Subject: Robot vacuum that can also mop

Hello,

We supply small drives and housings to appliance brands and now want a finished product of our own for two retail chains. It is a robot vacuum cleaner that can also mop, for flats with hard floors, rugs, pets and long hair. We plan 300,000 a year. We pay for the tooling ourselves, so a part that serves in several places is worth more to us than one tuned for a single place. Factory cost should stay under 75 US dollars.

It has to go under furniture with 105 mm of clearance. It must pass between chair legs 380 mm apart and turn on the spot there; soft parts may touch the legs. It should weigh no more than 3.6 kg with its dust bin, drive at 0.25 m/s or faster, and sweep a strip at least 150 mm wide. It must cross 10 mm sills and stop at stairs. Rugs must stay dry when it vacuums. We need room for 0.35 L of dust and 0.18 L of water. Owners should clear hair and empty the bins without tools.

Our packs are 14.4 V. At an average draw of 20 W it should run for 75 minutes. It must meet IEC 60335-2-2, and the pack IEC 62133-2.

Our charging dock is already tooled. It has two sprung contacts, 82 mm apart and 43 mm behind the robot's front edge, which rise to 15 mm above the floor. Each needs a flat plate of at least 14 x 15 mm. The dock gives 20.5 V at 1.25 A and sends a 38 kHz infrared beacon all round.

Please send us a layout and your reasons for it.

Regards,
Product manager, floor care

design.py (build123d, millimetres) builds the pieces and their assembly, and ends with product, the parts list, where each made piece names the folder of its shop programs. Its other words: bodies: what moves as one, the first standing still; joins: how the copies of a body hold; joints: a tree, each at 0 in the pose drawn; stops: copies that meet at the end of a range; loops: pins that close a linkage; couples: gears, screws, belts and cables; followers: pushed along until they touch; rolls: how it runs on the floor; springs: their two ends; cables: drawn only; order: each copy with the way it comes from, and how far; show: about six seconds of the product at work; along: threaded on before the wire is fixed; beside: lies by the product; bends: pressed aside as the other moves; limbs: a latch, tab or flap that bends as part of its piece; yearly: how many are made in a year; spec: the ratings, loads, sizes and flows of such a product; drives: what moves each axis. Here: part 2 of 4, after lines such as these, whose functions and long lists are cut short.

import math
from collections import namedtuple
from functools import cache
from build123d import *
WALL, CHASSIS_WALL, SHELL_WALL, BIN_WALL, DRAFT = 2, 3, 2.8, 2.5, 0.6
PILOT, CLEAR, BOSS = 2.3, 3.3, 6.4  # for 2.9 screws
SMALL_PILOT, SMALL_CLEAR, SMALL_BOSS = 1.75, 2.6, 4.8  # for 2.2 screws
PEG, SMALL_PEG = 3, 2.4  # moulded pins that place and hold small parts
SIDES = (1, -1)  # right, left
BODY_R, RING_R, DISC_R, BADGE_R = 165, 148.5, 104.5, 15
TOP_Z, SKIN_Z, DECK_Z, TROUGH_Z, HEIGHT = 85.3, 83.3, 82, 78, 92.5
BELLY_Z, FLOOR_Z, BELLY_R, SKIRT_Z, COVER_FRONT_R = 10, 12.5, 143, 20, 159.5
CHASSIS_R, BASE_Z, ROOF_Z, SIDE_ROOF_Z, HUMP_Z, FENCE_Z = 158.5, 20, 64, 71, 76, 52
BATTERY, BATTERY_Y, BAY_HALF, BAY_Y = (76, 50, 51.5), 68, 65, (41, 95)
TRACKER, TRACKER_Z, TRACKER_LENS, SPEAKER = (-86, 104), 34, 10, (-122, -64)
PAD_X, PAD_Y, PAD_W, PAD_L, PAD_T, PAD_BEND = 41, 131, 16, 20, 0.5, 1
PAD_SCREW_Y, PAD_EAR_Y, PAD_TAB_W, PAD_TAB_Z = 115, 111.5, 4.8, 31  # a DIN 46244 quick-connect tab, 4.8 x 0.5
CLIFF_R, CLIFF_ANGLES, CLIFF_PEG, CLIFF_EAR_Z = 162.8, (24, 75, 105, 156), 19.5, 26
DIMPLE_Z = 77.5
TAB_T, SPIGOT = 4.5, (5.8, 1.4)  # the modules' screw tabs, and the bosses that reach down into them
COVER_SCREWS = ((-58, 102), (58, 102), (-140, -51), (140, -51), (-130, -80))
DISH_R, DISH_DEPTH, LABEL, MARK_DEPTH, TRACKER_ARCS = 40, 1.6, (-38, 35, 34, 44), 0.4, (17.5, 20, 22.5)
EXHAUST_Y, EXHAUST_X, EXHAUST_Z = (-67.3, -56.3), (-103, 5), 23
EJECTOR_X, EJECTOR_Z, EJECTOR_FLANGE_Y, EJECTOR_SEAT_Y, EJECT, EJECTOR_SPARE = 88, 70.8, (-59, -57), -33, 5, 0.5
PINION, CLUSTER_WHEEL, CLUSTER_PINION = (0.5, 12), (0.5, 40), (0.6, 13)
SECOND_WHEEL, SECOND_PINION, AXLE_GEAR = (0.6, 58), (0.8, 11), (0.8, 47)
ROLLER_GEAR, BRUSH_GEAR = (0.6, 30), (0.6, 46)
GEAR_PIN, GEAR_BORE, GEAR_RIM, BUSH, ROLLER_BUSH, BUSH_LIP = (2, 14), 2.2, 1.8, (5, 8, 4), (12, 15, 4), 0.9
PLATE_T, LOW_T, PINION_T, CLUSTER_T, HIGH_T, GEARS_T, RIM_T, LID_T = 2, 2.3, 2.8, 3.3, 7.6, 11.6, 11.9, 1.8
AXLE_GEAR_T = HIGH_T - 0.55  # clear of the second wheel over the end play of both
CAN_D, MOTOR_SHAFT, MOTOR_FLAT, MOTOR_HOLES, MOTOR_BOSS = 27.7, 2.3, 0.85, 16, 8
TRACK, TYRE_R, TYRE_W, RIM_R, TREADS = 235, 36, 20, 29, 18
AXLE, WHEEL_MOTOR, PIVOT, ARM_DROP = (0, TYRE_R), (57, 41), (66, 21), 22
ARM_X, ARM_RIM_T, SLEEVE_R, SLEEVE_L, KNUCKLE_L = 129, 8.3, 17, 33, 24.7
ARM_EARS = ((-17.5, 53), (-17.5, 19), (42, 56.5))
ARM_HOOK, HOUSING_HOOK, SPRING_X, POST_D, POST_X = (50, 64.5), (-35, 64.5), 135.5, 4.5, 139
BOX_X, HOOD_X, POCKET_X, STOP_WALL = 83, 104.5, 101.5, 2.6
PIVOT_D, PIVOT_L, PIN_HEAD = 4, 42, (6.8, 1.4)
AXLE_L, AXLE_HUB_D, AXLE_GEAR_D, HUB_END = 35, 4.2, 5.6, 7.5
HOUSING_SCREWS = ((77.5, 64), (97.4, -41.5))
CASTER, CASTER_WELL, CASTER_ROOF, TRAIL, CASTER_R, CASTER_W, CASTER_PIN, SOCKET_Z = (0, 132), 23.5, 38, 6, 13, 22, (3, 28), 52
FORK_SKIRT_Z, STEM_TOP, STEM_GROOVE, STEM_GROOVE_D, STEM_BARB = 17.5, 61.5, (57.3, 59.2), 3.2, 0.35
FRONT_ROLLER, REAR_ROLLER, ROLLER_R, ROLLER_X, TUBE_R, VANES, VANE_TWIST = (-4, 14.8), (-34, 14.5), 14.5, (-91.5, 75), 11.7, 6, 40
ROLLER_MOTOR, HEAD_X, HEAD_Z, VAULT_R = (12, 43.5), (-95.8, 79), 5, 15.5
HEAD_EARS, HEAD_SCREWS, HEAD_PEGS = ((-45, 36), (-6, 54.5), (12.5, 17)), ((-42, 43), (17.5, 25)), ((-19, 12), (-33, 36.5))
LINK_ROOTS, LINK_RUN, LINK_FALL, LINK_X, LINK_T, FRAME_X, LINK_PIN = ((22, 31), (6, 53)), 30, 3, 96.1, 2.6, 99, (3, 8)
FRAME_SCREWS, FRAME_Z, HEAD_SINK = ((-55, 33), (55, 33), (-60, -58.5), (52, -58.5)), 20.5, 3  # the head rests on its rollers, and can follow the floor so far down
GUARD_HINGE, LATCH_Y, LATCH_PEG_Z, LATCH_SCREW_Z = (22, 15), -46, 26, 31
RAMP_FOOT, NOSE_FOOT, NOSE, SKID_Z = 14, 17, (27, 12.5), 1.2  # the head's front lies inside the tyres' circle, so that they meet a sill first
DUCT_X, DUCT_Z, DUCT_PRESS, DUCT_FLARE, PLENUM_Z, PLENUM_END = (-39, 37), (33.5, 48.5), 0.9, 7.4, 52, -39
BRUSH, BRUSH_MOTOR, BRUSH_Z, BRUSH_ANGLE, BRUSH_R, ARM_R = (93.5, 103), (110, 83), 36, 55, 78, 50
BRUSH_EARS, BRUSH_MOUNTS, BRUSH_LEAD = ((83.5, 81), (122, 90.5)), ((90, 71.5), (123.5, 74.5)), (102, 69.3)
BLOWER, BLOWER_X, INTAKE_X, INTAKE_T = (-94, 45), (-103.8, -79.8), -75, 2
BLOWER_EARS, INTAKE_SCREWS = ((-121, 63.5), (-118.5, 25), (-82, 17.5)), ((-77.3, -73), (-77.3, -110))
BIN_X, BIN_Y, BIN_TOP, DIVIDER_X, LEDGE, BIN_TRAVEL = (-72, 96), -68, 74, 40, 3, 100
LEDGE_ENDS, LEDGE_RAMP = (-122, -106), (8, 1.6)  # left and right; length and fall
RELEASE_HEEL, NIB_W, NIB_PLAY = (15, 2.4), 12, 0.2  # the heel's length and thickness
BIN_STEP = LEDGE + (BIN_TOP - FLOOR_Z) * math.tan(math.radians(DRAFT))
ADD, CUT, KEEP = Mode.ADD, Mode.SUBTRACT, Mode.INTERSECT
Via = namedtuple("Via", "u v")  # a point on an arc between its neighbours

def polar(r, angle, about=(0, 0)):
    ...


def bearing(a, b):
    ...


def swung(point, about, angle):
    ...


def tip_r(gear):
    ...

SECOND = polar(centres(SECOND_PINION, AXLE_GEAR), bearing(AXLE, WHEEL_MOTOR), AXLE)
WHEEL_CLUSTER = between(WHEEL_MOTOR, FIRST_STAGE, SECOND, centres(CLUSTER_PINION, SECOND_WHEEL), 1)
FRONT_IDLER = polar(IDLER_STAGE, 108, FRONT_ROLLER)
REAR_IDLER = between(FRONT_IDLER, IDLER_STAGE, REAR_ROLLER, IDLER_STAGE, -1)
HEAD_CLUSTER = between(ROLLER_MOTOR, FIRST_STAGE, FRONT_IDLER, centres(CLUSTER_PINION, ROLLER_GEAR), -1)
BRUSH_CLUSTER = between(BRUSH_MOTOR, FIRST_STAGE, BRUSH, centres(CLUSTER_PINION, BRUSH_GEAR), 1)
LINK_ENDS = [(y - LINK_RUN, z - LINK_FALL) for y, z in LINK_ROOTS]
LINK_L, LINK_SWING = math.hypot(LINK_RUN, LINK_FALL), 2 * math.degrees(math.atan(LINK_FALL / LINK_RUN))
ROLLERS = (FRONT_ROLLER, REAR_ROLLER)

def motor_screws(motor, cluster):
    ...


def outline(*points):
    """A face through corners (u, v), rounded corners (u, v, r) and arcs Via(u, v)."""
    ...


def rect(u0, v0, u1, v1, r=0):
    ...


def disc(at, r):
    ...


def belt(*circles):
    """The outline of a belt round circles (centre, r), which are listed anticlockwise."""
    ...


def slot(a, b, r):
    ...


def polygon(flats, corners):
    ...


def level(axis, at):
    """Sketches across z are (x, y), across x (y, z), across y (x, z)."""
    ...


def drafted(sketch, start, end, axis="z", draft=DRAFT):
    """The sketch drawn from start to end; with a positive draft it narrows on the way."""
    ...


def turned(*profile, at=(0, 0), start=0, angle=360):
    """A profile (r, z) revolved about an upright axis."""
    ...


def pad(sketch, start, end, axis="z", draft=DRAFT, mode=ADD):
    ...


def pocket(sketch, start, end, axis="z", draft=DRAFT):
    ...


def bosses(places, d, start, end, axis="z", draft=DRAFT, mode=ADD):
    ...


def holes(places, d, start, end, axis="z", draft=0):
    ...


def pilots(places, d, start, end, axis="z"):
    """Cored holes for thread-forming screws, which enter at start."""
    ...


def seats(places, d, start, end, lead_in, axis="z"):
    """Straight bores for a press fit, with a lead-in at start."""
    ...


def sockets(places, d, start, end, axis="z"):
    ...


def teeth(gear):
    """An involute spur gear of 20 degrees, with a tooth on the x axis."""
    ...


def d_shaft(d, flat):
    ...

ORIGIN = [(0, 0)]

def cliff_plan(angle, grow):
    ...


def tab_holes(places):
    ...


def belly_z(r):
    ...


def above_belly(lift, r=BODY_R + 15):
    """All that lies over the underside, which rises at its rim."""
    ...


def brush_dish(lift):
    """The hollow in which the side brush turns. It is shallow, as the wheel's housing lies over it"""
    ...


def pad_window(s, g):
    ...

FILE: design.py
@cache
def make_bottom_cover():
    inner, top = FLOOR_Z, SKIRT_Z + 1
    with BuildPart() as cover:
        add(turned((0, BELLY_Z), (BELLY_R, BELLY_Z), (BODY_R - 1.2, belly_z(BODY_R - 1.2)), (BODY_R - 1.2, SKIRT_Z), (BODY_R - 5.9, SKIRT_Z), (BELLY_R - 0.5, inner), (0, inner)))
        add(turned((COVER_FRONT_R, BELLY_Z), (BODY_R + 1, BELLY_Z), (BODY_R + 1, top), (COVER_FRONT_R, top), start=-0.5, angle=181), mode=CUT)
        # sunk bosses for its screws, and a collar round the tracker's well
        for at in COVER_SCREWS:
            pad(disc(at, 4.8), belly_z(math.hypot(*at) - 5) + 0.5, BASE_Z)
        pad(disc(TRACKER, 15.8), inner, BASE_Z)
        pad(rect(-BATTERY[0] / 2 - 1.6, BATTERY_Y - BATTERY[1] / 2 - 1.6, BATTERY[0] / 2 + 1.6, BATTERY_Y + BATTERY[1] / 2 + 1.6), inner, inner + 3, draft=0)
        pocket(rect(-BATTERY[0] / 2 - 0.3, BATTERY_Y - BATTERY[1] / 2 - 0.3, BATTERY[0] / 2 + 0.3, BATTERY_Y + BATTERY[1] / 2 + 0.3), inner + 3, inner, draft=0)
        add(brush_dish(WALL))
        add(above_belly(0), mode=KEEP)
        add(brush_dish(0), mode=CUT)
        holes(COVER_SCREWS, 6.4, BELLY_Z - 1, BASE_Z - WALL, draft=DRAFT)
        holes(COVER_SCREWS, CLEAR, BELLY_Z, top)
        holes([TRACKER], 28, BELLY_Z - 1, top, draft=DRAFT)
        # openings: bin with its ledges, head, a finger's way to its latch, exhaust, speaker, wheels, caster, side brush, pads, cliff sensors
        x0, x1 = BIN_X[0] + BIN_STEP - 0.3, BIN_X[1] - BIN_STEP + 0.05  # the intake's gasket keeps the bin against the right ledge
        left, right, (y0, y1) = BIN_X[0] - 0.4, BIN_X[1] - 0.45, LEDGE_ENDS  # the right edge guides the bin's wall, which keeps it square
        nib = BIN_Y - (BIN_TOP - FLOOR_Z) * math.tan(math.radians(DRAFT)) + NIB_PLAY  # backs the bin's foot against the ejector's push
        openings = [outline((x0, BIN_Y + 0.3), (x1 - NIB_W - 1, BIN_Y + 0.3), (x1 - NIB_W, nib), (x1, nib), (x1, y1 + 3), (x1 + 1.5, y1), (right, y1), (right, -128), (right + 1.2, -134), (right + 1.2, -170), (left, -170), (left, y0), (x0 - 1.5, y0), (x0, y0 + 3)),
                    outline((-102, -55.7, 1), (96.5, -55.7, 1), (96.5, 32.5, 2), (-99, 32.5, 2), (-99, -38), (-102, -38)), rect(-113, LATCH_Y - 7, -100, LATCH_Y + 4.4, 2),
                    *[rect(x, EXHAUST_Y[0] + 2.3, x + 24, EXHAUST_Y[1] - 2.3, 1) for x in range(EXHAUST_X[0] + 3, EXHAUST_X[1] - 20, 26)],
                    *[rect(SPEAKER[0] + k * 4 - 1, SPEAKER[1] - 7, SPEAKER[0] + k * 4 + 1, SPEAKER[1] + 7, 0.8) for k in range(-1, 3)],
                    disc(CASTER, CASTER_WELL), disc(BRUSH[::-1], 15), *[cliff_plan(a, 0.5) for a in CLIFF_ANGLES]]
        for s in SIDES:
            openings += [outline((s * (HOOD_X + 0.5), -39, 2), (s * 130, -39, 2), (s * 130, -27), (s * 147.5, -27, 3), (s * 147.5, 30), (s * 144, 50, 3), (s * (HOOD_X + 0.5), 50, 2)),
                         pad_window(s, 0.3)]
        add([drafted(plan, BELLY_Z - 1, top + 1, draft=0) for plan in openings], mode=CUT)
        # ramps that lift the bin onto the ledges, and a groove for the intake plate's foot
        for y, a, b in ((y0, left, x0), (y1, x1, right)):
            pocket(outline((y + LEDGE_RAMP[0], inner), (y, inner), (y, inner - LEDGE_RAMP[1])), a, b, "x", draft=0)
        for k, x in zip(SIDES, (INTAKE_X + 0.1, INTAKE_X - INTAKE_T - 0.1)):
            pad(outline((x, inner), (x + k * 1.8, inner), (x + k * 1.7, inner + 3), (x + k * 0.7, inner + 3), (x, inner + 2)), -117, -88, "y", draft=0)
        # bevelled frames round the pads and the exhaust, a field for the label, and arcs round the tracker's well
        for s in SIDES:
            pocket(pad_window(s, 2.4), BELLY_Z, BELLY_Z + 1.6, draft=55)
        pocket(rect(EXHAUST_X[0] + 1, EXHAUST_Y[0] + 1, EXHAUST_X[1] - 1, EXHAUST_Y[1] - 1), BELLY_Z, BELLY_Z + 0.6, draft=55)
        pocket(rect(*LABEL, 2), BELLY_Z, BELLY_Z + MARK_DEPTH, draft=0)
        add([turned((r - 0.6, BELLY_Z), (r + 0.6, BELLY_Z), (r + 0.5, BELLY_Z + MARK_DEPTH), (r - 0.5, BELLY_Z + MARK_DEPTH), at=TRACKER, start=a, angle=50) for r in TRACKER_ARCS for a in (0, 210)], mode=CUT)
        # two corners place the exhaust duct for welding
        for plan in (rect(BLOWER_X[0] - 3, -80, BLOWER_X[0] + 6, -70), rect(EXHAUST_X[1] - 2.9, -70, EXHAUST_X[1], -50)):
            pad((exhaust_plan(-1.6) - exhaust_plan(-2.8)) & plan, inner, inner + 1.5, draft=0)
        # ribs, and the studded field behind the caster
        for s in SIDES:
            for a, b in (((46, 36), (46, 97)), ((46, 36), (64, 36)), ((46, 66), (64, 66)), ((112, -46), (112, -80)), ((104, -60), (128, -60))):
                if s > 0 or a[1] > 0:
                    pad(slot((s * a[0], a[1]), (s * b[0], b[1]), 0.8), inner, inner + 5)
        pocket(rect(-24, 79, 24, 105, 6), BELLY_Z, BELLY_Z + 0.6, draft=0)
        studs = [(x, y) for row, y in enumerate(range(83, 102, 6)) for x in range(-18 + 3 * (row % 2), 19, 6)]
        add([drafted(outline(*[polar(2, a, at) for a in (0, 90, 180, 270)]), BELLY_Z + 0.6, BELLY_Z, draft=0) for at in studs])
    return cover.part


@cache
def make_charging_pad():
    """A bridge under the chassis: its rear leg has an ear for a screw, and its front leg ends in the tab for the lead.."""
    t, r, h, rise, ear = PAD_T, PAD_BEND, PAD_L / 2, BASE_Z - FLOOR_Z, PAD_EAR_Y - PAD_Y
    with BuildPart() as plate:
        pad(outline((ear, rise), (t - h, rise, r + t), (t - h, t, r), (h - t, t, r), (h - t, rise), (h, rise), (h, 0, r + t), (-h, 0, r + t), (-h, rise - t, r), (ear, rise - t)), -PAD_W / 2, PAD_W / 2, "x", draft=0)
        pad(rect(-PAD_TAB_W / 2, rise, PAD_TAB_W / 2, PAD_TAB_Z - FLOOR_Z), h - t, h, "y", draft=0)
        holes([(0, PAD_SCREW_Y - PAD_Y)], SMALL_CLEAR, rise - t, rise)
    return plate.part


@cache
def make_ejector():
    """Its spring pushes the bin out once the release is pressed."""
    x, z, (back, front), tail = EJECTOR_X, EJECTOR_Z, EJECTOR_FLANGE_Y, EJECTOR_SEAT_Y - EJECTOR_SPARE
    with BuildPart() as pusher:
        pad(outline((x - 2.4, BIN_Y, 0.8), (x + 2.4, BIN_Y, 0.8), (x + 2.4, tail, 1), (x - 2.4, tail, 1)), z - 1, z + 1, draft=0)
        for k in SIDES:
            pad(rect(x - 3.6, back, x + 3.6, front), z, z + k * 3.6)  # the flange leaves room in the cradle for the gate's stub
            pad(outline((front - 1, z), (front - 1, z + k * 2.6), (tail - 2, z + k * 2.6), (tail, z + k), (tail, z)), x - 0.7, x + 0.7, "x", draft=0)
    return pusher.part


def exhaust_plan(g):
    (x0, x1), (y0, y1) = EXHAUST_X, EXHAUST_Y
    left, right = BLOWER_X[0] - 1.2 - g, BLOWER_X[1] + 2.4 + g
    return outline((left, -76.5 - g), (right, -76.5 - g), (right, y0 - g), (x1 + g, y0 - g), (x1 + g, y1 + g), (x0 - g, y1 + g), (x0 - g, -59.5 + g), (left, -59.5 + g))


@cache
def make_exhaust_duct():
    """Leads the blower's air to the slots behind the rollers."""
    with BuildPart() as duct:
        pad(exhaust_plan(0), FLOOR_Z, EXHAUST_Z)
        pocket(exhaust_plan(-1.5), FLOOR_Z, EXHAUST_Z - 1.5)
        pocket(rect(BLOWER_X[0] + 1.5, -73.5, BLOWER_X[1] - 1.5, -62.5, 1), EXHAUST_Z - 2, EXHAUST_Z, draft=0)
    return duct.part


# ---------------------------------------------------------------- caster

FORK_Z = 2 * CASTER_R + 2


@cache
def make_caster_fork():
    """Its skirt ends over the highest sill. The roller's pin snaps into the slit legs from below."""
    y, z, r = -TRAIL, CASTER_R, CASTER_PIN[0] / 2 + 0.05
    neck = r - 0.25
    keyhole = disc((y, z), r) + outline((y - neck - 0.9, z - 4.1), (y + neck + 0.9, z - 4.1), (y + neck, z - 1.6), (y + neck, z), (y + 0.8, z), (y + 0.7, z + 10), (y - 0.7, z + 10), (y - 0.8, z), (y - neck, z), (y - neck, z - 1.6))
    with BuildPart() as fork:
        add(turned((0, FORK_Z), (16.4, FORK_Z), (20.5, 19.5), (20.6, FORK_SKIRT_Z), (22.5, FORK_SKIRT_Z), (22.4, 20), (17.6, FORK_Z + WALL), (0, FORK_Z + WALL)))
        for s in SIDES:
            pad(rect(s * 12.9 - 1.6, y - 4, s * 12.9 + 1.6, y + 4, 1), FORK_Z + 0.5, z - 4)
        pocket(keyhole, -15, 15, "x", draft=0)
        bosses(ORIGIN, 8.4, FORK_Z + WALL, CASTER_ROOF)
        seats(ORIGIN, PIVOT_D - 0.06, CASTER_ROOF, FORK_Z, 1.2)
    return fork.part


@cache
def make_caster_roller():
    h, bore = CASTER_W / 2, CASTER_PIN[0] / 2 - 0.04
    with BuildPart() as roller:
        add(turned((1.7, -h), (3.4, -h), (3.6, -1), (9.3, -1), (9.6, 0.4 - h), (11.3, 0.4 - h), Via(CASTER_R, 0), (11.3, h - 0.4), (9.6, h - 0.4), (9.3, 1), (3.6, 1), (3.4, h), (1.7, h), (1.6, 4), (bore, 3), (bore, -3), (1.6, -4)))
    return roller.part


@cache
def make_caster_stem():
    """The socket's fingers catch in its groove. Knurled where it is pressed into the fork; the knurl is left to the header's program"""
    r, neck, (low, high) = PIVOT_D / 2, STEM_GROOVE_D / 2, STEM_GROOVE
    with BuildPart() as stem:
        add(turned((0, FORK_Z), (r - 0.4, FORK_Z), (r, FORK_Z + 0.4), (r, low), (neck, low), (neck, high), (r, high), (r, STEM_TOP - 0.8), (r - 0.5, STEM_TOP), (0, STEM_TOP)))
    return stem.part


@cache
def make_arm_pivot():
    """Knurled where it is pressed in; the knurl is left to the header's program"""
    r, length = PIVOT_D / 2, PIVOT_L
    with BuildPart() as pin:
        add(turned((0, -length), (r - 0.4, -length), (r, 0.4 - length), (r, 0), (PIN_HEAD[0] / 2, 0), (PIN_HEAD[0] / 2, PIN_HEAD[1], 0.4), (0, PIN_HEAD[1])))
    return pin.part


# ---------------------------------------------------------------- gears; z is the level in the case

def toothed(gear, start, end):
    pad(teeth(gear), start, end, draft=0)


def rim_r(gear):
    """The middle of the rim under its teeth."""
    return gear[0] * (gear[1] / 2 - 1.25) - GEAR_RIM / 2


def dished(gear, hub_r, start, end, depth):
    """Thins a wheel to a web between hub and rim."""
    ring = disc((0, 0), rim_r(gear) - GEAR_RIM / 2) - disc((0, 0), hub_r)
    pocket(ring, start, start + depth, draft=0)
    pocket(ring, end, end - depth, draft=0)


@cache
def make_motor_pinion():
    with BuildPart() as pinion:
        toothed(PINION, PINION_T, HIGH_T - 0.3)
        pocket(d_shaft(MOTOR_SHAFT - 0.05, MOTOR_FLAT - 0.02), 0, GEARS_T, draft=0)
    return pinion.part


@cache
def make_cluster_gear():
    with BuildPart() as gear:
        toothed(CLUSTER_WHEEL, CLUSTER_T, HIGH_T - 0.8)
        toothed(CLUSTER_PINION, HIGH_T - 0.8, GEARS_T)
        dished(CLUSTER_WHEEL, 5.2, CLUSTER_T, HIGH_T - 0.8, 0.7)
        holes(ORIGIN, GEAR_BORE, 0, GEARS_T)
    return gear.part


@cache
def make_second_gear():
    with BuildPart() as gear:
        toothed(SECOND_PINION, LOW_T, HIGH_T)
        toothed(SECOND_WHEEL, HIGH_T, GEARS_T)
        dished(SECOND_WHEEL, 6, HIGH_T, GEARS_T, 0.9)
        holes(ORIGIN, GEAR_BORE, 0, GEARS_T)
    return gear.part


@cache
def make_axle_gear():
    with BuildPart() as gear:
        toothed(AXLE_GEAR, LOW_T, AXLE_GEAR_T)
        bosses(ORIGIN, 9.6, AXLE_GEAR_T, GEARS_T)
        dished(AXLE_GEAR, 5, LOW_T, AXLE_GEAR_T, 1.2)
        seats(ORIGIN, AXLE_GEAR_D - 0.06, GEARS_T, 0, 1.2)
        holes(ORIGIN, AXLE_GEAR_D + 0.3, LOW_T, LOW_T + 1.1, draft=9)
    return gear.part


@cache
def make_idler_gear():
    with BuildPart() as gear:
        toothed(ROLLER_GEAR, HIGH_T, GEARS_T)
        bosses(ORIGIN, 4.4, HIGH_T, LOW_T)
        dished(ROLLER_GEAR, 3, HIGH_T, GEARS_T, 0.9)
        holes(ORIGIN, GEAR_BORE, 0, GEARS_T)
    return gear.part


JOURNAL_D, JOURNAL_T, PEG_FLATS, PEG_DEPTH = ROLLER_BUSH[0] - 0.15, BUSH_LIP + ROLLER_BUSH[2] + 0.3, {4: 6.6, 6: 8}, 6


def roller_gear(corners):
    with BuildPart() as gear:
        toothed(ROLLER_GEAR, HIGH_T, GEARS_T)
        bosses(ORIGIN, JOURNAL_D + 1.6, HIGH_T, JOURNAL_T)
        bosses(ORIGIN, JOURNAL_D, JOURNAL_T, 0.5, draft=0)
        bosses(ORIGIN, JOURNAL_D, 0.5, 0, draft=20)
        bosses(ORIGIN, BUSH[0] - 0.1, GEARS_T, RIM_T + 3, draft=0)
        pocket(polygon(PEG_FLATS[corners] + 0.3, corners), 0, PEG_DEPTH)
        holes(ORIGIN, 6, PEG_DEPTH, GEARS_T - WALL, draft=DRAFT)
        holes(ORIGIN, 2, 0, RIM_T + 3)
    return gear.part


@cache
def make_hex_roller_gear():
    return roller_gear(6)


@cache
def make_square_roller_gear():
    return roller_gear(4)


BRUSH_SHAFT_D, BRUSH_SQUARE, BRUSH_SHAFT_T = 8, 5.4, 24
BRUSH_BORE, BRUSH_CATCH = 3.2, 5  # the hub's legs catch on a ledge so far up the bore


@cache
def make_brush_gear():
    with BuildPart() as gear:
        toothed(BRUSH_GEAR, HIGH_T, GEARS_T)
        bosses(ORIGIN, BRUSH_SHAFT_D, HIGH_T, LOW_T)
        bosses(ORIGIN, 6, LOW_T, 0, draft=0)
        bosses(ORIGIN, BRUSH_SHAFT_D, GEARS_T, BRUSH_SHAFT_T - 4)
        pad(polygon(BRUSH_SQUARE, 4), BRUSH_SHAFT_T - 4, BRUSH_SHAFT_T)
        dished(BRUSH_GEAR, 5.5, HIGH_T, GEARS_T, 0.9)
        holes(ORIGIN, BRUSH_BORE + 1.1, 0, BRUSH_SHAFT_T - BRUSH_CATCH, draft=DRAFT)
        holes(ORIGIN, BRUSH_BORE, 0, BRUSH_SHAFT_T)
    return gear.part


# ---------------------------------------------------------------- gear cases

GEAR_ROOM, CASE_WALL, MOTOR_ROOM = 0.8, 1.6, 11.2


def round_gear(at, gear, g):
    return at, tip_r(gear) + GEAR_ROOM + g


def wheel_chamber(g):
    second = round_gear(SECOND, SECOND_WHEEL, g)
    return belt(round_gear(AXLE, AXLE_GEAR, g), second, round_gear(WHEEL_CLUSTER, CLUSTER_WHEEL, g), (WHEEL_MOTOR, MOTOR_ROOM + g), second)


def head_chamber(g):
    return belt(round_gear(REAR_ROLLER, ROLLER_GEAR, g), round_gear(FRONT_ROLLER, ROLLER_GEAR, g), (ROLLER_MOTOR, MOTOR_ROOM + g), round_gear(HEAD_CLUSTER, CLUSTER_WHEEL, g), round_gear(REAR_IDLER, ROLLER_GEAR, g))


def brush_chamber(g):
    return belt(round_gear(BRUSH_CLUSTER, CLUSTER_WHEEL, g), (BRUSH_MOTOR, MOTOR_ROOM + g), round_gear(BRUSH, BRUSH_GEAR, g))


def eared(chamber, ears, r=SMALL_BOSS / 2):
    """The chamber's outline with a lug for each ear."""
    middle = tuple(chamber.center())[:2]
    return chamber.fuse(*[slot(at, polar(7, bearing(at, middle), at), r) for at in ears])


def gear_case(chamber, ears, rim, motor, cluster, pins):
    """A tray: the motor's plate, a wall with screw bosses, and holes for the gears' pins."""
    pad(eared(chamber(CASE_WALL), ears), 0, rim)
    pocket(chamber(0), rim, PLATE_T)
    bosses(pins, 4.4, PLATE_T, LOW_T - 0.1)
    bosses([cluster], 4.4, PLATE_T, CLUSTER_T - 0.1)
    sockets([cluster, *pins], GEAR_PIN[0], 0, rim)
    pilots(ears, SMALL_PILOT, rim, rim - 6)
    sockets([motor], MOTOR_BOSS, 0, PLATE_T)
    holes(motor_screws(motor, cluster), 2.8, 0, PLATE_T)


def gate_groove(at, gear, start, end):
    """Clears the stub that the mould's gate leaves on a gear's rim."""
    pocket(disc(at, rim_r(gear) + 1.2) - disc(at, rim_r(gear) - 1.2), start, end, draft=0)


def pin_seats(pins):
    bosses(pins, 5, RIM_T + LID_T, GEAR_PIN[1] + 1.4)
    holes(pins, GEAR_PIN[0] + 0.14, RIM_T, GEAR_PIN[1] + 0.3)


# ---------------------------------------------------------------- wheel modules

@cache
def make_right_arm():
    with BuildPart() as arm:
        pad(disc(WHEEL_MOTOR, SLEEVE_R), 0, -SLEEVE_L)
        pad(disc(WHEEL_MOTOR, SLEEVE_R) + slot(WHEEL_MOTOR, PIVOT, 4.2) + slot(WHEEL_MOTOR, ARM_HOOK, 4.2), 0, PLATE_T, draft=0)
        pad(disc(PIVOT, 4.2) + slot(polar(3, bearing(PIVOT, WHEEL_MOTOR), PIVOT), WHEEL_MOTOR, 1.6), 0, -KNUCKLE_L)
        pad(slot(WHEEL_MOTOR, ARM_HOOK, 4.2), 0, -8)  # a wall behind the spring's post
        pocket(slot(WHEEL_MOTOR, ARM_HOOK, 2.6) - disc(WHEEL_MOTOR, SLEEVE_R - 0.1), -8, 0)
        pocket(disc(WHEEL_MOTOR, CAN_D / 2 + 0.7), -SLEEVE_L, 0)
        gear_case(wheel_chamber, ARM_EARS, ARM_RIM_T, WHEEL_MOTOR, WHEEL_CLUSTER, [SECOND])
        gate_groove(AXLE, AXLE_GEAR, PLATE_T, PLATE_T - 0.4)
        bosses([AXLE], BUSH[1] + 4, 0, PLATE_T - BUSH[2] - 1)
        seats([AXLE], BUSH[1] - 0.05, PLATE_T, PLATE_T - BUSH[2], 1.1)
        holes([AXLE], BUSH[0] + 1, 0, -BUSH[2])
        holes([PIVOT], PIVOT_D + 0.2, PLATE_T, -KNUCKLE_L)
        bosses([ARM_HOOK], POST_D + 0.1, PLATE_T, POST_X - ARM_X)
        pilots([ARM_HOOK], SMALL_PILOT, POST_X - ARM_X, PLATE_T + 0.8)
    return arm.part


def arm_dome(g):
    second = round_gear(SECOND, SECOND_WHEEL, g - 0.2)
    return belt((AXLE, 6.2 + g), second, round_gear(WHEEL_CLUSTER, CLUSTER_PINION, g), second)


@cache
def make_right_arm_cover():
    with BuildPart() as cover:
        pad(eared(wheel_chamber(CASE_WALL), ARM_EARS), ARM_RIM_T, ARM_RIM_T + LID_T, draft=0)
        pad(arm_dome(CASE_WALL), ARM_RIM_T + LID_T, RIM_T + LID_T)
        pocket(arm_dome(0), ARM_RIM_T, RIM_T)
        gate_groove(SECOND, SECOND_WHEEL, RIM_T, RIM_T + 0.4)
        pin_seats([SECOND, WHEEL_CLUSTER])
        bosses([AXLE], BUSH[1] + 4, RIM_T + LID_T, RIM_T + BUSH[2] + 1.4)
        seats([AXLE], BUSH[1] - 0.05, RIM_T, RIM_T + BUSH[2], 1.1)
        holes(ARM_EARS, SMALL_CLEAR, ARM_RIM_T, ARM_RIM_T + LID_T)
    return cover.part


def housing_box(g, front):
    """The room round the motor's sleeve: its front and rear walls end the arm's swing."""
    r = SLEEVE_R - (ARM_X - HOOD_X) * math.tan(math.radians(DRAFT))
    return rect(DROPPED_MOTOR[0] - r - g, 15.6 - g, WHEEL_MOTOR[0] + r + front, ROOF_Z - 2.2 + g, 2 + g)


SWITCH_ANGLE, SWITCH_L, SWITCH_W, SWITCH_TRAVEL, MOTOR_LEAD = 235, 18, 6, 0.8, (45, 41)
DROPPED_MOTOR, BRACE_R = swung(WHEEL_MOTOR, PIVOT, ARM_DROP), SLEEVE_R + 1
DROP_SWITCH = polar(SLEEVE_R + 2.3, SWITCH_ANGLE, DROPPED_MOTOR)


@cache
def make_right_housing():
    t = 1.8
    with BuildPart() as housing:
        pad(outline((-41.4, 13.8), (40, 13.8), (40, 66), (28, HUMP_Z), (-41.4, HUMP_Z, 3)), HOOD_X - t, HOOD_X, "x", draft=0)
        pad(housing_box(t, STOP_WALL), HOOD_X, BOX_X, "x")
        pocket(housing_box(0, 0), HOOD_X, BOX_X + t, "x")
        # a flange over the box's mouth and a brace across each upper corner keep it square under the wheel's load
        pad(rect(28, ROOF_Z - 2, 72, SIDE_ROOF_Z - 0.5), HOOD_X - t, HOOD_X, "x", draft=0)
        into_walls = housing_box(t / 2, t / 2)
        for at, angle in ((WHEEL_MOTOR, 45), (DROPPED_MOTOR, 135)):
            pad(Pos(*at) * Rot(Z=angle) * rect(BRACE_R, -20, BRACE_R + t, 20) & into_walls, BOX_X + t, HOOD_X, "x")
        # two ribs aim the drop switch at the sleeve
        for k in SIDES:
            pad(Pos(*DROP_SWITCH) * Rot(Z=SWITCH_ANGLE) * rect(-2, k * (SWITCH_W / 2 + 0.1), 10, k * (SWITCH_W / 2 + 1.3)) & into_walls, BOX_X + t, BOX_X + t + 4, "x")
        # hood over the wheel, and the spring's post
        pad(outline((-41.4, 13.8), (-39.3, 13.8), (-39.3, HUMP_Z - WALL), (27.3, HUMP_Z - WALL), (38.7, 64.3), (40, 66), (28, HUMP_Z), (-41.4, HUMP_Z, 3)), HOOD_X, ARM_X - 0.5, "x")
        pad(disc(HOUSING_HOOK, POST_D / 2), SPRING_X, HOOD_X, "x", -DRAFT)
        pad(disc(HOUSING_HOOK, POST_D / 2), SPRING_X, POST_X, "x")
        pad(rect(-40.9, HOUSING_HOOK[1] - 1.9, HOUSING_HOOK[0], HOUSING_HOOK[1] + 1.9), HOOD_X, SPRING_X - 1.5, "x")
        pilots([HOUSING_HOOK], SMALL_PILOT, POST_X, POST_X - 7.2, "x")
        # two tabs lie flat under the chassis's roof
        (x0, y0), (x1, y1) = HOUSING_SCREWS
        below_roof, foot = drafted(rect(0, -170, 170, 170), 0, ROOF_Z, draft=0), ROOF_Z - TAB_T - 0.06
        for y, wide, z, root, tip in ((y0, 5, ROOF_Z - 1.5, HOOD_X, BOX_X), (y0, 4.8, foot, BOX_X + 1, x0 - 4.8), (y1 + 2.5, 2.4, foot, HOOD_X - t, x1), (y1, 4.9, foot, HOOD_X - t - 1, x1 - 4.8)):
            add(drafted(rect(y - wide, z, y + wide, ROOF_Z + 1), root, tip, "x") & below_roof)
        tab_holes(HOUSING_SCREWS)
        # the pivot's boss stands on the floor, and a web ties it to the front wall against the spring's pull
        web = rect(PIVOT[0], PIVOT[1] - 1, WHEEL_MOTOR[0] + SLEEVE_R + t / 2, PIVOT[1] + 1)
        pad(disc(PIVOT, 4.2) + rect(PIVOT[0] - 3.6, 14.8, PIVOT[0] + 3.6, PIVOT[1]) + web, BOX_X + t, ARM_X - KNUCKLE_L - 0.1, "x")
        seats([PIVOT], PIVOT_D - 0.04, ARM_X - KNUCKLE_L - 0.1, BOX_X, 0.8, "x")
        holes([PIVOT], PIVOT_D + 0.4, BOX_X, BOX_X + 9, "x", DRAFT)
        holes([MOTOR_LEAD], 16, BOX_X, BOX_X + t, "x")
        holes([DROP_SWITCH], SMALL_CLEAR, BOX_X, BOX_X + t, "x")
    return housing.part


def mirrored(part, plane):
    with BuildPart() as other:
        add(part)
        mirror(about=plane, mode=Mode.REPLACE)
    return other.part


@cache
def make_left_arm():
    return mirrored(make_right_arm(), Plane.XY)


@cache
def make_left_arm_cover():
    return mirrored(make_right_arm_cover(), Plane.XY)


@cache
def make_left_housing():
    return mirrored(make_right_housing(), Plane.YZ)


@cache
def make_wheel_hub():
    """z runs outwards from the wheel's middle; ribs on the rim drive the tyre."""
    h = TYRE_W / 2 - 0.5
    with BuildPart() as hub:
        add(turned((0, -h), (RIM_R + 0.2, -h), (RIM_R, h), (RIM_R - 1.8, h), (RIM_R - 2, WALL - h), (4.6, WALL - h), (4.4, HUB_END), (0, HUB_END)))
        for a in range(0, 360, 60):
            pad(slot(polar(4, a), polar(RIM_R - 1.4, a), 0.7), WALL - h, 1)
            pad(disc(polar(RIM_R, a + 30), 1.2), -h, h)
        holes(ORIGIN, 10, -h, 0.4 - h)
        holes(ORIGIN, AXLE_HUB_D - 0.06, -h, h)
        holes(ORIGIN, AXLE_HUB_D + 0.3, -h, -3.5, draft=DRAFT)
        holes(ORIGIN, AXLE_HUB_D + 0.3, HUB_END, 3.5, draft=DRAFT)
    return hub.part


@cache
def make_tyre():
    h, pitch = TYRE_W / 2, 360 / TREADS
    with BuildPart() as tyre:
        pad(disc((0, 0), TYRE_R - 2.2), -h, h, draft=0)
        for row, (z0, z1) in enumerate(((-h, 0), (0, h))):
            add([turned((TYRE_R - 3, z0), (TYRE_R, z0), (TYRE_R, z1), (TYRE_R - 3, z1), start=(k + row / 2 - 0.3) * pitch, angle=0.6 * pitch) for k in range(TREADS)])
        holes(ORIGIN, 2 * RIM_R - 1.1, -h, h)  # stretched on
        holes([polar(RIM_R, a + 30) for a in range(0, 360, 60)], 2.3, -h, h)
    return tyre.part


AXLE_END = RIM_T + BUSH[2] - 0.4

def axle_profile():
    """As (r, level). The hub's end is thinner than the journals, so that its knurl passes the bush untouched; the gear's seat is thicker."""
    hub, journal, seat, start, shoulder = AXLE_HUB_D / 2, BUSH[0] / 2 - 0.02, AXLE_GEAR_D / 2, AXLE_END - AXLE_L, TRACK / 2 + HUB_END - ARM_X
    return ((0, start), (hub - 0.4, start), (hub, start + 0.4), (hub, shoulder), (journal - 0.1, shoulder), (journal, shoulder + 0.3), (journal, LOW_T), (seat, LOW_T),
            (seat, GEARS_T - 0.5), (journal, GEARS_T), (journal, AXLE_END - 0.4), (journal - 0.4, AXLE_END), (0, AXLE_END))


@cache
def make_wheel_axle():
    """Knurled where the hub and the gear are pressed on; the knurls are left to the header's program"""
    with BuildPart() as axle:
        add(turned(*axle_profile()))
    return axle.part


# ---------------------------------------------------------------- cleaning head

def vault(r, valley):
    """Across the head: an arch over each roller, open below."""
    (yf, zf), (yr, zr) = ROLLERS
    return outline((yr - r - 0.3, HEAD_Z), (yf + r + 0.3, HEAD_Z), polar(r, 3, FRONT_ROLLER), Via(yf, zf + r), (yf - math.sqrt(r * r - (valley - zf) ** 2), valley),
                   (yr + math.sqrt(r * r - (valley - zr) ** 2), valley), Via(yr, zr + r), polar(r, 177, REAR_ROLLER))


def outer_vault():
    return drafted(vault(VAULT_R + WALL, 26.2), HEAD_X[0], HEAD_X[1], "x", draft=0)


CAP_R, CAP_T, END_WALL = 5, 3, (2.8, 2.4)


def peg_holes():
    """The first places the gear case, and the second, a slot, clocks it."""
    return disc(HEAD_PEGS[0], PEG / 2 + 0.03), slot(*[polar(k * 0.4, bearing(*HEAD_PEGS), HEAD_PEGS[1]) for k in SIDES], PEG / 2 + 0.03)


@cache
def make_head_housing():
    x0, x1 = HEAD_X
    nose = (-51.6, HEAD_Z), (NOSE_FOOT, HEAD_Z), NOSE
    left = outline(*nose, (26, 19, 3), (13, 22), (5, 34), (-14, 36), (-19, 55, 3), (-30, 55, 3), (-38, 36), (-51.2, 35, 2))
    right = outline(*nose, (25, 21), (21, 28.6, 3), (4, 28.8), (-8, 36), (-22, 44, 3), (-46, 48, 3), (-51.2, 30))
    with BuildPart() as housing:
        add(outer_vault())
        add(drafted(vault(VAULT_R, 24), x0, x1, "x", draft=0), mode=CUT)
        # end walls: their inner faces lean with the mould, inside the vault and over it
        inner = drafted(rect(x0 + END_WALL[0] - 0.2, -70, x1 - END_WALL[1] + 0.2, 40), HEAD_Z, 60)
        outer = drafted(rect(x0 + END_WALL[0], -70, x1 - END_WALL[1], 40), HEAD_Z, 60, draft=-DRAFT)
        for plan, a, b in ((left, x0, x0 + 4), (right, x1, x1 - 4)):
            add(drafted(plan, a, b, "x", draft=0) - outer - outer_vault())
            add(drafted(vault(VAULT_R + WALL, 26.2), a, b, "x", draft=0) - inner)
        pocket(slot((-66, -19), (54, -19), 6.5), 15, 40)
        for y, z in ROLLERS:
            for a, b, r in ((x0, x0 + 4, CAP_R + 0.1), (x1, x1 - 4, 5)):
                pocket(outline((y - r - 0.15, HEAD_Z), (y + r + 0.15, HEAD_Z), (y + r, z), Via(y, z + r), (y - r, z)), a, b, "x", draft=0)
        holes(LINK_ENDS, LINK_PIN[0] + 0.2, x0, x0 + 2.6, "x")
        add(drafted(rect(x0 + 1, LATCH_Y - 2.8, x0 + 6.5, LATCH_Y + 2.8), 20, LATCH_SCREW_Z + 3) - outer_vault())
        holes([(LATCH_Y, LATCH_PEG_Z)], SMALL_PEG + 0.2, x0, x0 + 2.3, "x")
        pilots([(LATCH_Y, LATCH_SCREW_Z)], SMALL_PILOT, x0, x0 + 5.4, "x")
        holes(HEAD_SCREWS, SMALL_CLEAR, x1, x1 - 3, "x")
        for plan in peg_holes():
            pocket(plan, x1, x1 - 3, "x", draft=0)
        holes([GUARD_HINGE], LINK_PIN[0] + 0.2, x0, x1, "x")
    return housing.part


def plenum_plan(g):
    x0, x1 = DUCT_X[0] - 1.5 - g, DUCT_X[1] + 1.5 + g
    return outline((-74 - g, -11 + g), (-74 - g, -26.5 - g), (x0, -32 - g), (x0, PLENUM_END), (x1, PLENUM_END), (x1, -32 - g), (62 + g, -26.5 - g), (62 + g, -11 + g))


@cache
def make_plenum():
    """A hood over the throat, open to the rear."""
    with BuildPart() as plenum:
        pad(plenum_plan(1.8), 24, PLENUM_Z)
        pocket(plenum_plan(0) + rect(DUCT_X[0] - 1.5, -45, DUCT_X[1] + 1.5, -38), 24, DUCT_Z[1] + 1.5)
        add(outer_vault(), mode=CUT)
    return plenum.part


@cache
def make_duct():
    """Soft: a shoulder stops it in the plenum; its flared lip bends on the bin's face, and slides there as the head floats."""
    (x0, x1), (z0, z1) = DUCT_X, DUCT_Z
    ring = lambda y, gx, gz: level("y", y) * rect(x0 - gx, z0 - gz, x1 + gx, z1 + gz, 1 + gx / 2)
    lip = lambda y, gx, gz: Pos(0, y, BIN_TOP) * Rot(X=-DRAFT) * Pos(0, 0, -BIN_TOP) * ring(0, gx, gz)
    with BuildPart() as duct:
        loft([ring(REAR_ROLLER[0] + 1, 1.5, 1.5), ring(PLENUM_END, 1.5, 1.5), ring(PLENUM_END - 0.8, 2.4, 2.4), ring(BIN_Y + 3.4, 2.4, 2.4), lip(BIN_Y + 0.3, 5, DUCT_FLARE), lip(BIN_Y - DUCT_PRESS, 5, DUCT_FLARE)], ruled=True)
        loft([ring(REAR_ROLLER[0] + 1, 0, 0), ring(BIN_Y + 3, 0, 0), lip(BIN_Y - DUCT_PRESS, 4.4, DUCT_FLARE - 0.6)], ruled=True, mode=CUT)
    return duct.part


@cache
def make_head_gear_case():
    with BuildPart() as case:
        gear_case(head_chamber, HEAD_EARS, RIM_T, ROLLER_MOTOR, HEAD_CLUSTER, [FRONT_IDLER, REAR_IDLER])
        pad(eared(head_chamber(CASE_WALL), HEAD_SCREWS) - head_chamber(0.5), 0, 8)
        pilots(HEAD_SCREWS, SMALL_PILOT, 0, 8)
        bosses(HEAD_PEGS, PEG, 0, -1.7, draft=0)
        bosses(HEAD_PEGS, PEG, -1.7, -2.2, draft=30)
        # the roller gears' bushes stop on lips, which also keep dirt from them
        bosses(ROLLERS, ROLLER_BUSH[1] + 3.2, PLATE_T, BUSH_LIP + ROLLER_BUSH[2])
        seats(ROLLERS, ROLLER_BUSH[1] - 0.08, BUSH_LIP + ROLLER_BUSH[2], BUSH_LIP, 1.1)
        holes(ROLLERS, JOURNAL_D + 0.6, 0, BUSH_LIP)
    return case.part


LINK_SEAT_T = LINK_X - 0.3 - HEAD_X[1]


@cache
def make_head_gear_cover():
    with BuildPart() as cover:
        pad(eared(eared(head_chamber(CASE_WALL), HEAD_EARS), LINK_ENDS[1:], 4), RIM_T, RIM_T + LID_T, draft=0)
        pin_seats([HEAD_CLUSTER, FRONT_IDLER, REAR_IDLER])
        bosses(LINK_ENDS, 6, RIM_T + LID_T, LINK_SEAT_T)
        bosses(ROLLERS, BUSH[1] + 3.6, RIM_T + LID_T, RIM_T + BUSH[2])
        seats(ROLLERS, BUSH[1] - 0.05, RIM_T, RIM_T + BUSH[2], 1.1)
        holes(LINK_ENDS, LINK_PIN[0] + 0.2, LINK_SEAT_T, RIM_T + LID_T + 0.4)
        holes(HEAD_EARS, SMALL_CLEAR, RIM_T, RIM_T + LID_T)
    return cover.part


@cache
def make_head_link():
    with BuildPart() as link:
        with BuildSketch():
            SlotCenterToCenter(LINK_L, 7.6)
            with GridLocations(LINK_L, 0, 2, 1):
                Circle(LINK_PIN[0] / 2 - 0.03, mode=CUT)
        extrude(amount=LINK_T)
    return link.part


def float_slot(end):
    """A link's rear pin runs in it; its ends limit the head's float."""
    y, z = end
    return rect(y - 2, z - HEAD_SINK - LINK_PIN[0] / 2, y + 2.2, z + 2 * LINK_FALL + LINK_PIN[0] / 2, 1)


@cache
def make_head_frame():
    rear, front = -36, 30.5
    with BuildPart() as frame:
        pad(rect(-FRAME_X - 3.2, rear, FRAME_X + 3.2, front) + rect(-80, 0, 80, 37.5, 4), ROOF_Z, ROOF_Z - WALL, draft=0)
        for x, y in FRAME_SCREWS:
            pad(slot((x, y), (x, 0), 4), ROOF_Z, ROOF_Z - WALL, draft=0)
        pocket(rect(28, -13, 95, 27, 2) + rect(28, 0, 48, 27, 2), ROOF_Z, ROOF_Z - WALL, draft=0)
        pocket(rect(-85, -24, 15, 16, 8), ROOF_Z, ROOF_Z - WALL, draft=0)
        bosses(FRAME_SCREWS, 9.2, ROOF_Z, ROOF_Z - TAB_T)
        for s in SIDES:
            pad(rect(s * (FRAME_X + 1.5) - 1.7, rear, s * (FRAME_X + 1.5) + 1.7, front), ROOF_Z - WALL, FRAME_Z)
        # cross ribs brace the side walls
        pad(rect(-FRAME_X - 1, front - 3.2, FRAME_X + 1, front - 1.2), ROOF_Z - WALL, ROOF_Z - 14)
        pad(rect(-FRAME_X - 1, rear + 0.5, FRAME_X + 1, rear + 2.5), ROOF_Z - WALL, ROOF_Z - 5)
        tab_holes(FRAME_SCREWS)
        holes(LINK_ROOTS, LINK_PIN[0] + 0.2, -110, 110, "x")
        for at in LINK_ENDS:
            pocket(float_slot(at), -110, 110, "x", draft=0)
    return frame.part


GUARD_Z = HEAD_Z - WALL


def guard_profile(lift=0):
    return (-55, GUARD_Z + lift), (RAMP_FOOT, GUARD_Z + lift), (NOSE[0], NOSE[1] + lift)


GUARD_X = HEAD_X[0] + END_WALL[0] + 0.3, HEAD_X[1] - END_WALL[1] - 0.3  # the ramp lies between the housing's walls


def skid(rear, front, low):
    """Under the guard, sloped at both ends."""
    return outline((rear, GUARD_Z), (rear + GUARD_Z - low, low), (front - 2.8 * (GUARD_Z - low), low), (front, GUARD_Z))


@cache
def make_guard():
    (x0, x1), (y, z), inside = HEAD_X, GUARD_HINGE, GUARD_X
    ramp_z = lambda at: GUARD_Z + (at - RAMP_FOOT) * (NOSE[1] - GUARD_Z) / (NOSE[0] - RAMP_FOOT)
    with BuildPart() as guard:
        pad(outline(*guard_profile()[:2], (RAMP_FOOT + WALL, ramp_z(RAMP_FOOT + WALL)), (RAMP_FOOT + WALL, HEAD_Z), (-55, HEAD_Z)), x0 - 0.6, x1 - 0.2, "x", draft=0)
        pad(outline(*guard_profile()[1:], *guard_profile(WALL)[:0:-1]), *inside, "x", draft=0)
        pocket(rect(ROLLER_X[0] - 0.3, -45.8, ROLLER_X[1] + 0.3, 7), GUARD_Z, HEAD_Z, draft=0)
        for a, b in ((inside[0], inside[0] + 3.6), (inside[1], inside[1] - 3.6)):
            ear = drafted(outline((y - 3.6, ramp_z(y - 3.6) + 1), (y + 3.6, ramp_z(y + 3.6) + 1), (y + 3.5, z), Via(y, z + 3.5), (y - 3.5, z)), a, b, "x", draft=0)
            add(ear & drafted(rect(a, 0, b, 40), HEAD_Z, 20))
        sockets([GUARD_HINGE], LINK_PIN[0], x0, x1, "x")
        for a, b in ((x0 + 1.3, ROLLER_X[0] - 0.3), (ROLLER_X[1] + 0.3, x1 - 0.2)):
            pad(skid(-55, RAMP_FOOT, SKID_Z), a, b, "x", draft=0)
        nip = (FRONT_ROLLER[0] + REAR_ROLLER[0]) / 2
        for end, length in zip(ROLLER_X, (11, -5)):  # tongues between the rollers' ends
            pad(rect(end - math.copysign(1, length), nip - 3, end + length, nip + 3), GUARD_Z, HEAD_Z, draft=0)
        pad(rect(x0 + 1.3, -54.95, x1 - 0.3, -52.9), HEAD_Z, HEAD_Z + 6)  # stiffens the rear rail
        # teeth that keep rugs and cords out, and the pad under the higher bearing cap
        for k in range(9):
            x = ROLLER_X[0] + 8 + k * 19
            pad(skid(7, RAMP_FOOT, SKID_Z + 0.4), x - 3, x + 3, "x", draft=0)
            pad(skid(-55, -45.8, SKID_Z + 0.4), x - 2, x + 2, "x", draft=0)
        pad(rect(x0 + 0.2, FRONT_ROLLER[0] - 4, x0 + 2.6, FRONT_ROLLER[0] + 4), HEAD_Z, HEAD_Z + FRONT_ROLLER[1] - REAR_ROLLER[1], draft=0)
    return guard.part


@cache
def make_guard_latch():
    """A spring arm whose barb reaches under the guard's left rail; it ends above the skids."""
    x, foot = HEAD_X[0], SKID_Z + 0.2
    with BuildPart() as latch:
        pad(outline((x, LATCH_SCREW_Z + 3.6), (x - 2.6, LATCH_SCREW_Z + 3.6), (x - 2.6, foot), (x - 0.8, foot), (x + 0.7, GUARD_Z - 0.4), (x + 0.7, GUARD_Z), (x - 1, GUARD_Z), (x - 1, LATCH_PEG_Z - 3), (x, LATCH_PEG_Z - 2)), LATCH_Y - 4, LATCH_Y + 4, "y", draft=0)
        pad(rect(LATCH_Y - 4, foot, LATCH_Y + 4, foot + 1.8), x - 2.6, x - 4.4, "x", draft=0)
        bosses([(LATCH_Y, LATCH_PEG_Z)], SMALL_PEG, x, x + 1.8, "x", draft=0)
        holes([(LATCH_Y, LATCH_SCREW_Z)], SMALL_CLEAR, x, x - 2.6, "x")
        holes([(LATCH_Y, LATCH_SCREW_Z)], 4.8, x - 1.8, x - 2.6, "x")
    return latch.part


ROLLER_L, PLUG_L, SHAFT_D, SHAFT_X = ROLLER_X[1] - ROLLER_X[0], 9, 4, (HEAD_X[0] - 0.8, ROLLER_X[1] - 2.5)
CAP_END = ROLLER_X[0] - HEAD_X[0] - 0.15
SHAFT_GROOVE, SHAFT_GROOVE_D = (HEAD_X[0] + CAP_T - 0.3 - SHAFT_X[0], ROLLER_X[0] - SHAFT_X[0]), 3.2
RIB_ANGLES, RIB_R, ROLLER_SWING, NUBS = (45, 135, 225, 315), 1.3, 8.5, (5, 11.5, 7)  # length, pitch and number in each half row


@cache
def make_roller_tube():
    """Chevron vanes and rows of nubs on a soft tube; slanted spokes let it fold in round large debris, and ribs key it to its plugs."""
    points, bore = [], TUBE_R - 1.6
    for a in range(0, 360, 360 // VANES):
        points += [polar(TUBE_R, a - 6), polar(ROLLER_R, a + 2), polar(ROLLER_R, a + 6.5), polar(TUBE_R, a + 6), Via(*polar(TUBE_R, a + 180 / VANES))]
    with BuildPart() as tube:
        add(Solid.extrude_linear_with_rotation(outline(*points), (0, 0, 0), (0, 0, ROLLER_L / 2), VANE_TWIST))
        (length, pitch, count), twist = NUBS, 2 * VANE_TWIST / ROLLER_L
        nub = drafted(rect(TUBE_R - 0.6, -0.6, TUBE_R + 0.7, 0.6), -length / 2, length / 2, draft=0)
        lean = math.degrees(math.atan(TUBE_R * math.radians(twist)))
        add([Pos(Z=z) * Rot(Z=a + 180 / VANES + twist * z) * Rot(X=-lean) * nub for a in range(0, 360, 360 // VANES) for z in ((k + 0.5) * pitch for k in range(count))])
        mirror(about=Plane.XY)
        holes(ORIGIN, 2 * bore, -ROLLER_L / 2, ROLLER_L / 2)
        spokes = disc((0, 0), SHAFT_D / 2 + 1.6).fuse(*[slot(polar(3, a - 35), polar(bore + 0.3, a), 0.7) for a in RIB_ANGLES])
        pad(spokes, -40, 40, draft=0)
        bosses([polar(bore, a) for a in RIB_ANGLES], 2 * RIB_R, 2.2 - ROLLER_L / 2, ROLLER_L / 2 - 2.2, draft=0)
        holes(ORIGIN, SHAFT_D - 0.1, -40, 40)
    return tube.part


def roller_plug(corners):
    """Pressed into the tube's end, whose face is z = 0. With corners it carries a drive peg, crowned so that the roller can swing out."""
    r, crown = TUBE_R - 1.35, HEAD_X[1] + PEG_DEPTH / 2 - ROLLER_X[1]
    with BuildPart() as plug:
        add(turned((0, 0), (r + 0.1, 0), (r, -PLUG_L), (r - 1.5, -PLUG_L), (r - 1.6, -1.8), (3.8, -1.8), (3.7, -PLUG_L), (0, -PLUG_L)))
        for a in RIB_ANGLES:
            pocket(Rot(Z=a) * rect(7.5, -RIB_R - 0.08, 12, RIB_R + 0.08), -PLUG_L, -1.8)
        holes(ORIGIN, SHAFT_D + 0.7, -PLUG_L, 3 - PLUG_L, draft=DRAFT)
        if corners:
            peg = polygon(PEG_FLATS[corners], corners)
            bosses(ORIGIN, PEG_FLATS[corners] - 1.1, 0, crown, draft=0)
            pad(peg, crown - 0.7, crown + 0.7, draft=0)
            pad(peg, crown - 0.7, crown - 3.1, draft=11)
            pad(peg, crown + 0.7, crown + 2.2, draft=11)
            sockets(ORIGIN, SHAFT_D, -PLUG_L, SHAFT_X[1] - ROLLER_X[1])
            holes(ORIGIN, 2.6, crown + 2.2, -1, draft=DRAFT)
        else:
            sockets(ORIGIN, SHAFT_D, -PLUG_L, -1)
            holes(ORIGIN, SHAFT_D + 0.7, -1, 0)
    return plug.part


@cache
def make_idle_plug():
    return roller_plug(0)


@cache
def make_hex_plug():
    return roller_plug(6)


@cache
def make_square_plug():
    return roller_plug(4)


@cache
def make_roller_shaft():
    r, neck, (low, high), length = SHAFT_D / 2, SHAFT_GROOVE_D / 2, SHAFT_GROOVE, SHAFT_X[1] - SHAFT_X[0]
    with BuildPart() as shaft:
        add(turned((0, 0), (r - 0.5, 0), (r, 0.7), (r, low), (neck, low), (neck, high), (r, high), (r, length - 0.4), (r - 0.4, length), (0, length)))
    return shaft.part


def cap_window():
    """Behind the finger, for the mould."""
    return rect(-3.6, -1.7 - SHAFT_D / 2, 2.4, 0.3 - SHAFT_D / 2)


@cache
def make_bearing_cap():
    """Lies in the left wall's slot with its flange inside; z runs inwards from the wall's face. A finger in the flange catches in the shaft's groove, and lets go at about 5 N."""
    foot, edge, floor = HEAD_Z - REAR_ROLLER[1], 0.3 - SHAFT_D / 2, SHAFT_X[0] - HEAD_X[0] - 0.2
    with BuildPart() as cap:
        pad(outline((-CAP_R, foot), (CAP_R, foot), (CAP_R, 0), Via(0, CAP_R), (-CAP_R, 0)), 0, CAP_T, draft=0)
        pad(disc((0, 0), CAP_R + 1.8), CAP_T, CAP_END, draft=0)
        pad(disc((0, 0), CAP_R), 0, floor - 1, draft=0)
        holes(ORIGIN, SHAFT_D + 0.2, floor, CAP_END)
        pocket(cap_window(), floor - 1, CAP_T, draft=0)
        pocket(rect(-3.6, edge - 2, 2.4, edge + 1), CAP_T, CAP_END, draft=0)
        pad(outline((edge - 1, CAP_T), (edge - 0.4, CAP_T), (edge, CAP_T + 0.4), (edge, CAP_END - 0.4), (edge - 0.4, CAP_END), (edge - 1, CAP_END)), -3.7, 1.2, "x", draft=0)
    return cap.part


# ---------------------------------------------------------------- side brush

@cache
def make_brush_case():
    with BuildPart() as case:
        pad(eared(brush_chamber(CASE_WALL), BRUSH_MOUNTS, 3), 0, PLATE_T)
        gear_case(brush_chamber, BRUSH_EARS, RIM_T, BRUSH_MOTOR, BRUSH_CLUSTER, [])
        holes([BRUSH], 6.2, 0, PLATE_T)
        holes(BRUSH_MOUNTS, SMALL_CLEAR, 0, PLATE_T)
    return case.part


@cache
def make_brush_cover():
    with BuildPart() as cover:
        pad(eared(brush_chamber(CASE_WALL), BRUSH_EARS), RIM_T, RIM_T + LID_T, draft=0)
        pin_seats([BRUSH_CLUSTER])
        bosses([BRUSH], BRUSH_SHAFT_D + 4, RIM_T + LID_T, RIM_T + 3)
        holes([BRUSH], BRUSH_SHAFT_D + 0.2, RIM_T, RIM_T + 3)
        holes(BRUSH_EARS, SMALL_CLEAR, RIM_T, RIM_T + LID_T)
    return cover.part


HUB_Z, STAR_Z, HUB_CORE_Z, ARM_W, ARM_END_Z, TUFT_ANGLE = 4, (6.4, 9.2), 9.5, 4.6, 2.6, 14
SHAFT_END_Z = BRUSH_Z - BRUSH_SHAFT_T


def hub_bowl():
    return turned((0, HUB_Z), (8, HUB_Z), Via(11.6, 6.4), (13, 11), (0, 11))


@cache
def make_brush_hub():
    """Two legs snap into the brush gear's bore, and let go at a pull of about 9 N."""
    leg, barb, catch = BRUSH_BORE / 2 - 0.15, BRUSH_BORE / 2 + 0.25, SHAFT_END_Z + BRUSH_CATCH
    with BuildPart() as hub:
        add(hub_bowl())
        add(turned((5, STAR_Z[0]), (8.9, STAR_Z[0]), (11.2, 11), (4.94, 11)), mode=CUT)
        for a in (0, 120, 240):
            pocket(Rot(Z=a) * rect(6, -ARM_W / 2, 15, ARM_W / 2), 12, STAR_Z[0])
        bosses(ORIGIN, 9.88, 11, SHAFT_END_Z + 3.8)
        pocket(polygon(BRUSH_SQUARE + 0.1, 4), SHAFT_END_Z + 3.8, SHAFT_END_Z)
        holes(ORIGIN, 6.2, HUB_Z, HUB_CORE_Z, draft=DRAFT)
        for s in SIDES:  # windows under the barbs, for the mould
            pocket(rect(0, -1, s * 2.6, 1) - disc((0, 0), leg - 0.05), SHAFT_END_Z, HUB_Z, draft=0)
        bosses(ORIGIN, 2 * leg, SHAFT_END_Z - 1, catch + 1, draft=0)
        barbs = turned((0, catch - 0.3), (leg - 0.2, catch - 0.3), (barb, catch + 0.3), (barb, catch + 0.5), (leg - 0.2, catch + 1.4), (0, catch + 1.4))
        add(barbs & drafted(rect(-3, -0.9, 3, 0.9), catch - 1, catch + 2, draft=0))
        pocket(rect(-0.45, -2, 0.45, 2), catch + 2, SHAFT_END_Z, draft=0)
    return hub.part


def bristle_line(r):
    return ARM_END_Z - (r - ARM_R) * math.tan(math.radians(TUFT_ANGLE))


@cache
def make_bristles(on_floor=True):
    """A bought tuft of nylon; its root is moulded into the arm. Free, its tip is 5 mm below the tyres' tread, so the floor bends it as drawn."""
    root, sections = ARM_R - 6, []
    for r in (root, ARM_R + 4, ARM_R + 10, BRUSH_R) if on_floor else (root, BRUSH_R):
        along = (r - root) / (BRUSH_R - root)
        w, h = 1.2 + 2.4 * along, 0.6 + 0.3 * along
        z = max(bristle_line(r), h) if on_floor else bristle_line(r)
        sections += [Plane((r, 0, z), x_dir=(0, 1, 0), z_dir=(1, 0, 0)) * outline((w, 0), (w - h, h), (h - w, h), (-w, 0), (h - w, -h), (w - h, -h))]
    with BuildPart() as tuft:
        loft(sections, ruled=True)
    return tuft.part


def arm_line(lift):
    mid = sum(STAR_Z) / 2
    return (0, mid + lift), (15, mid + lift), (ARM_R - 8, bristle_line(ARM_R - 8) + lift), (ARM_R, ARM_END_Z + lift)


@cache
def make_brush_arms():
    half = (STAR_Z[1] - STAR_Z[0]) / 2
    with BuildPart() as star:
        pad(disc((0, 0), 8.5), *STAR_Z, draft=0)
        arm = drafted(outline(*arm_line(-half), *arm_line(half)[::-1]), -ARM_W / 2, ARM_W / 2, "y", draft=0) - make_bristles(False)
        add([Rot(Z=a) * arm for a in (0, 120, 240)])
        holes(ORIGIN, 9.5, *STAR_Z)  # stretched on
    return star.part


# ---------------------------------------------------------------- blower intake and bins

FILTER = (-67.35, -44.35, -122, -76, 17, 69)  # it lifts out behind the lid's hinge
FOAM_T, FOAM_GAP = 3, 2.1  # both foam seals are squeezed by 30 %


def leaning(x, z):
    """A plane across x through (x, z) that leans like the bin's left wall."""
    return Pos(x, 0, z) * Rot(Y=-DRAFT) * Pos(0, 0, -z) * Plane.YZ.location


GASKET_SEAT = leaning(BIN_X[0] - FOAM_GAP, BIN_TOP)


@cache
def make_intake_plate():
    """The bay's left wall, which carries the blower."""
    back = INTAKE_X - INTAKE_T
    with BuildPart() as plate:
        pad(outline((BIN_Y - 1, FLOOR_Z), (-118.5, FLOOR_Z), (-141.2, 20.8), (-141.2, TROUGH_Z - WALL - 0.3), (-116, TROUGH_Z - WALL - 0.3), (-116, DIMPLE_Z), (BIN_Y - 1, DIMPLE_Z)), INTAKE_X, back, "x", draft=0)
        add(GASKET_SEAT * drafted(filter_window(5.3) - filter_window(0), 0, -1.7, draft=0))
        bosses([BLOWER], 38, back, BLOWER_X[1], "x")
        bosses(BLOWER_EARS, SMALL_BOSS + 0.6, back, BLOWER_X[1], "x")
        for x, y in INTAKE_SCREWS:
            pad(rect(y - 2.6, DIMPLE_Z - 7, y + 2.6, DIMPLE_Z), back, BLOWER_X[1] + 0.2, "x", draft=0)
        for y, foot in ((BIN_Y - 3.6, EXHAUST_Z + 0.5), (-126.5, 19)):
            pad(rect(y - 0.8, foot, y + 0.8, BIN_TOP), back, BLOWER_X[1] + 0.2, "x", draft=0)
        pocket(disc(BLOWER, 17) & filter_window(-0.6), INTAKE_X, BLOWER_X[1], "x")
        pilots(BLOWER_EARS, SMALL_PILOT, BLOWER_X[1], INTAKE_X, "x")
        holes(INTAKE_SCREWS, SMALL_PILOT, DIMPLE_Z, DIMPLE_Z - 5.5)
    return plate.part


def filter_window(g):
    return rect(FILTER[2] + 5 - g, 25 - g, FILTER[3] - 4 + g, 64 + g, 4 + g)


@cache
def make_intake_gasket():
    with BuildPart() as gasket:
        pad(filter_window(5) - filter_window(0), 0, FOAM_T, draft=0)
    return gasket.part


@cache
def make_filter_seal():
    """Squeezed between the filter's frame and the bin's wall, so that no dust passes by.."""
    with BuildPart() as seal:
        pad(rect(FILTER[2], FILTER[4], FILTER[3], FILTER[5], 1) - filter_window(0), 0, FOAM_T, draft=0)
    return seal.part


def bin_plan(inset, ledge=0):
    x0, x1 = BIN_X[0] + inset + ledge, BIN_X[1] - inset - ledge
    return rect(x0, -170, x1, BIN_Y - inset) & disc((0, 0), BODY_R - inset)
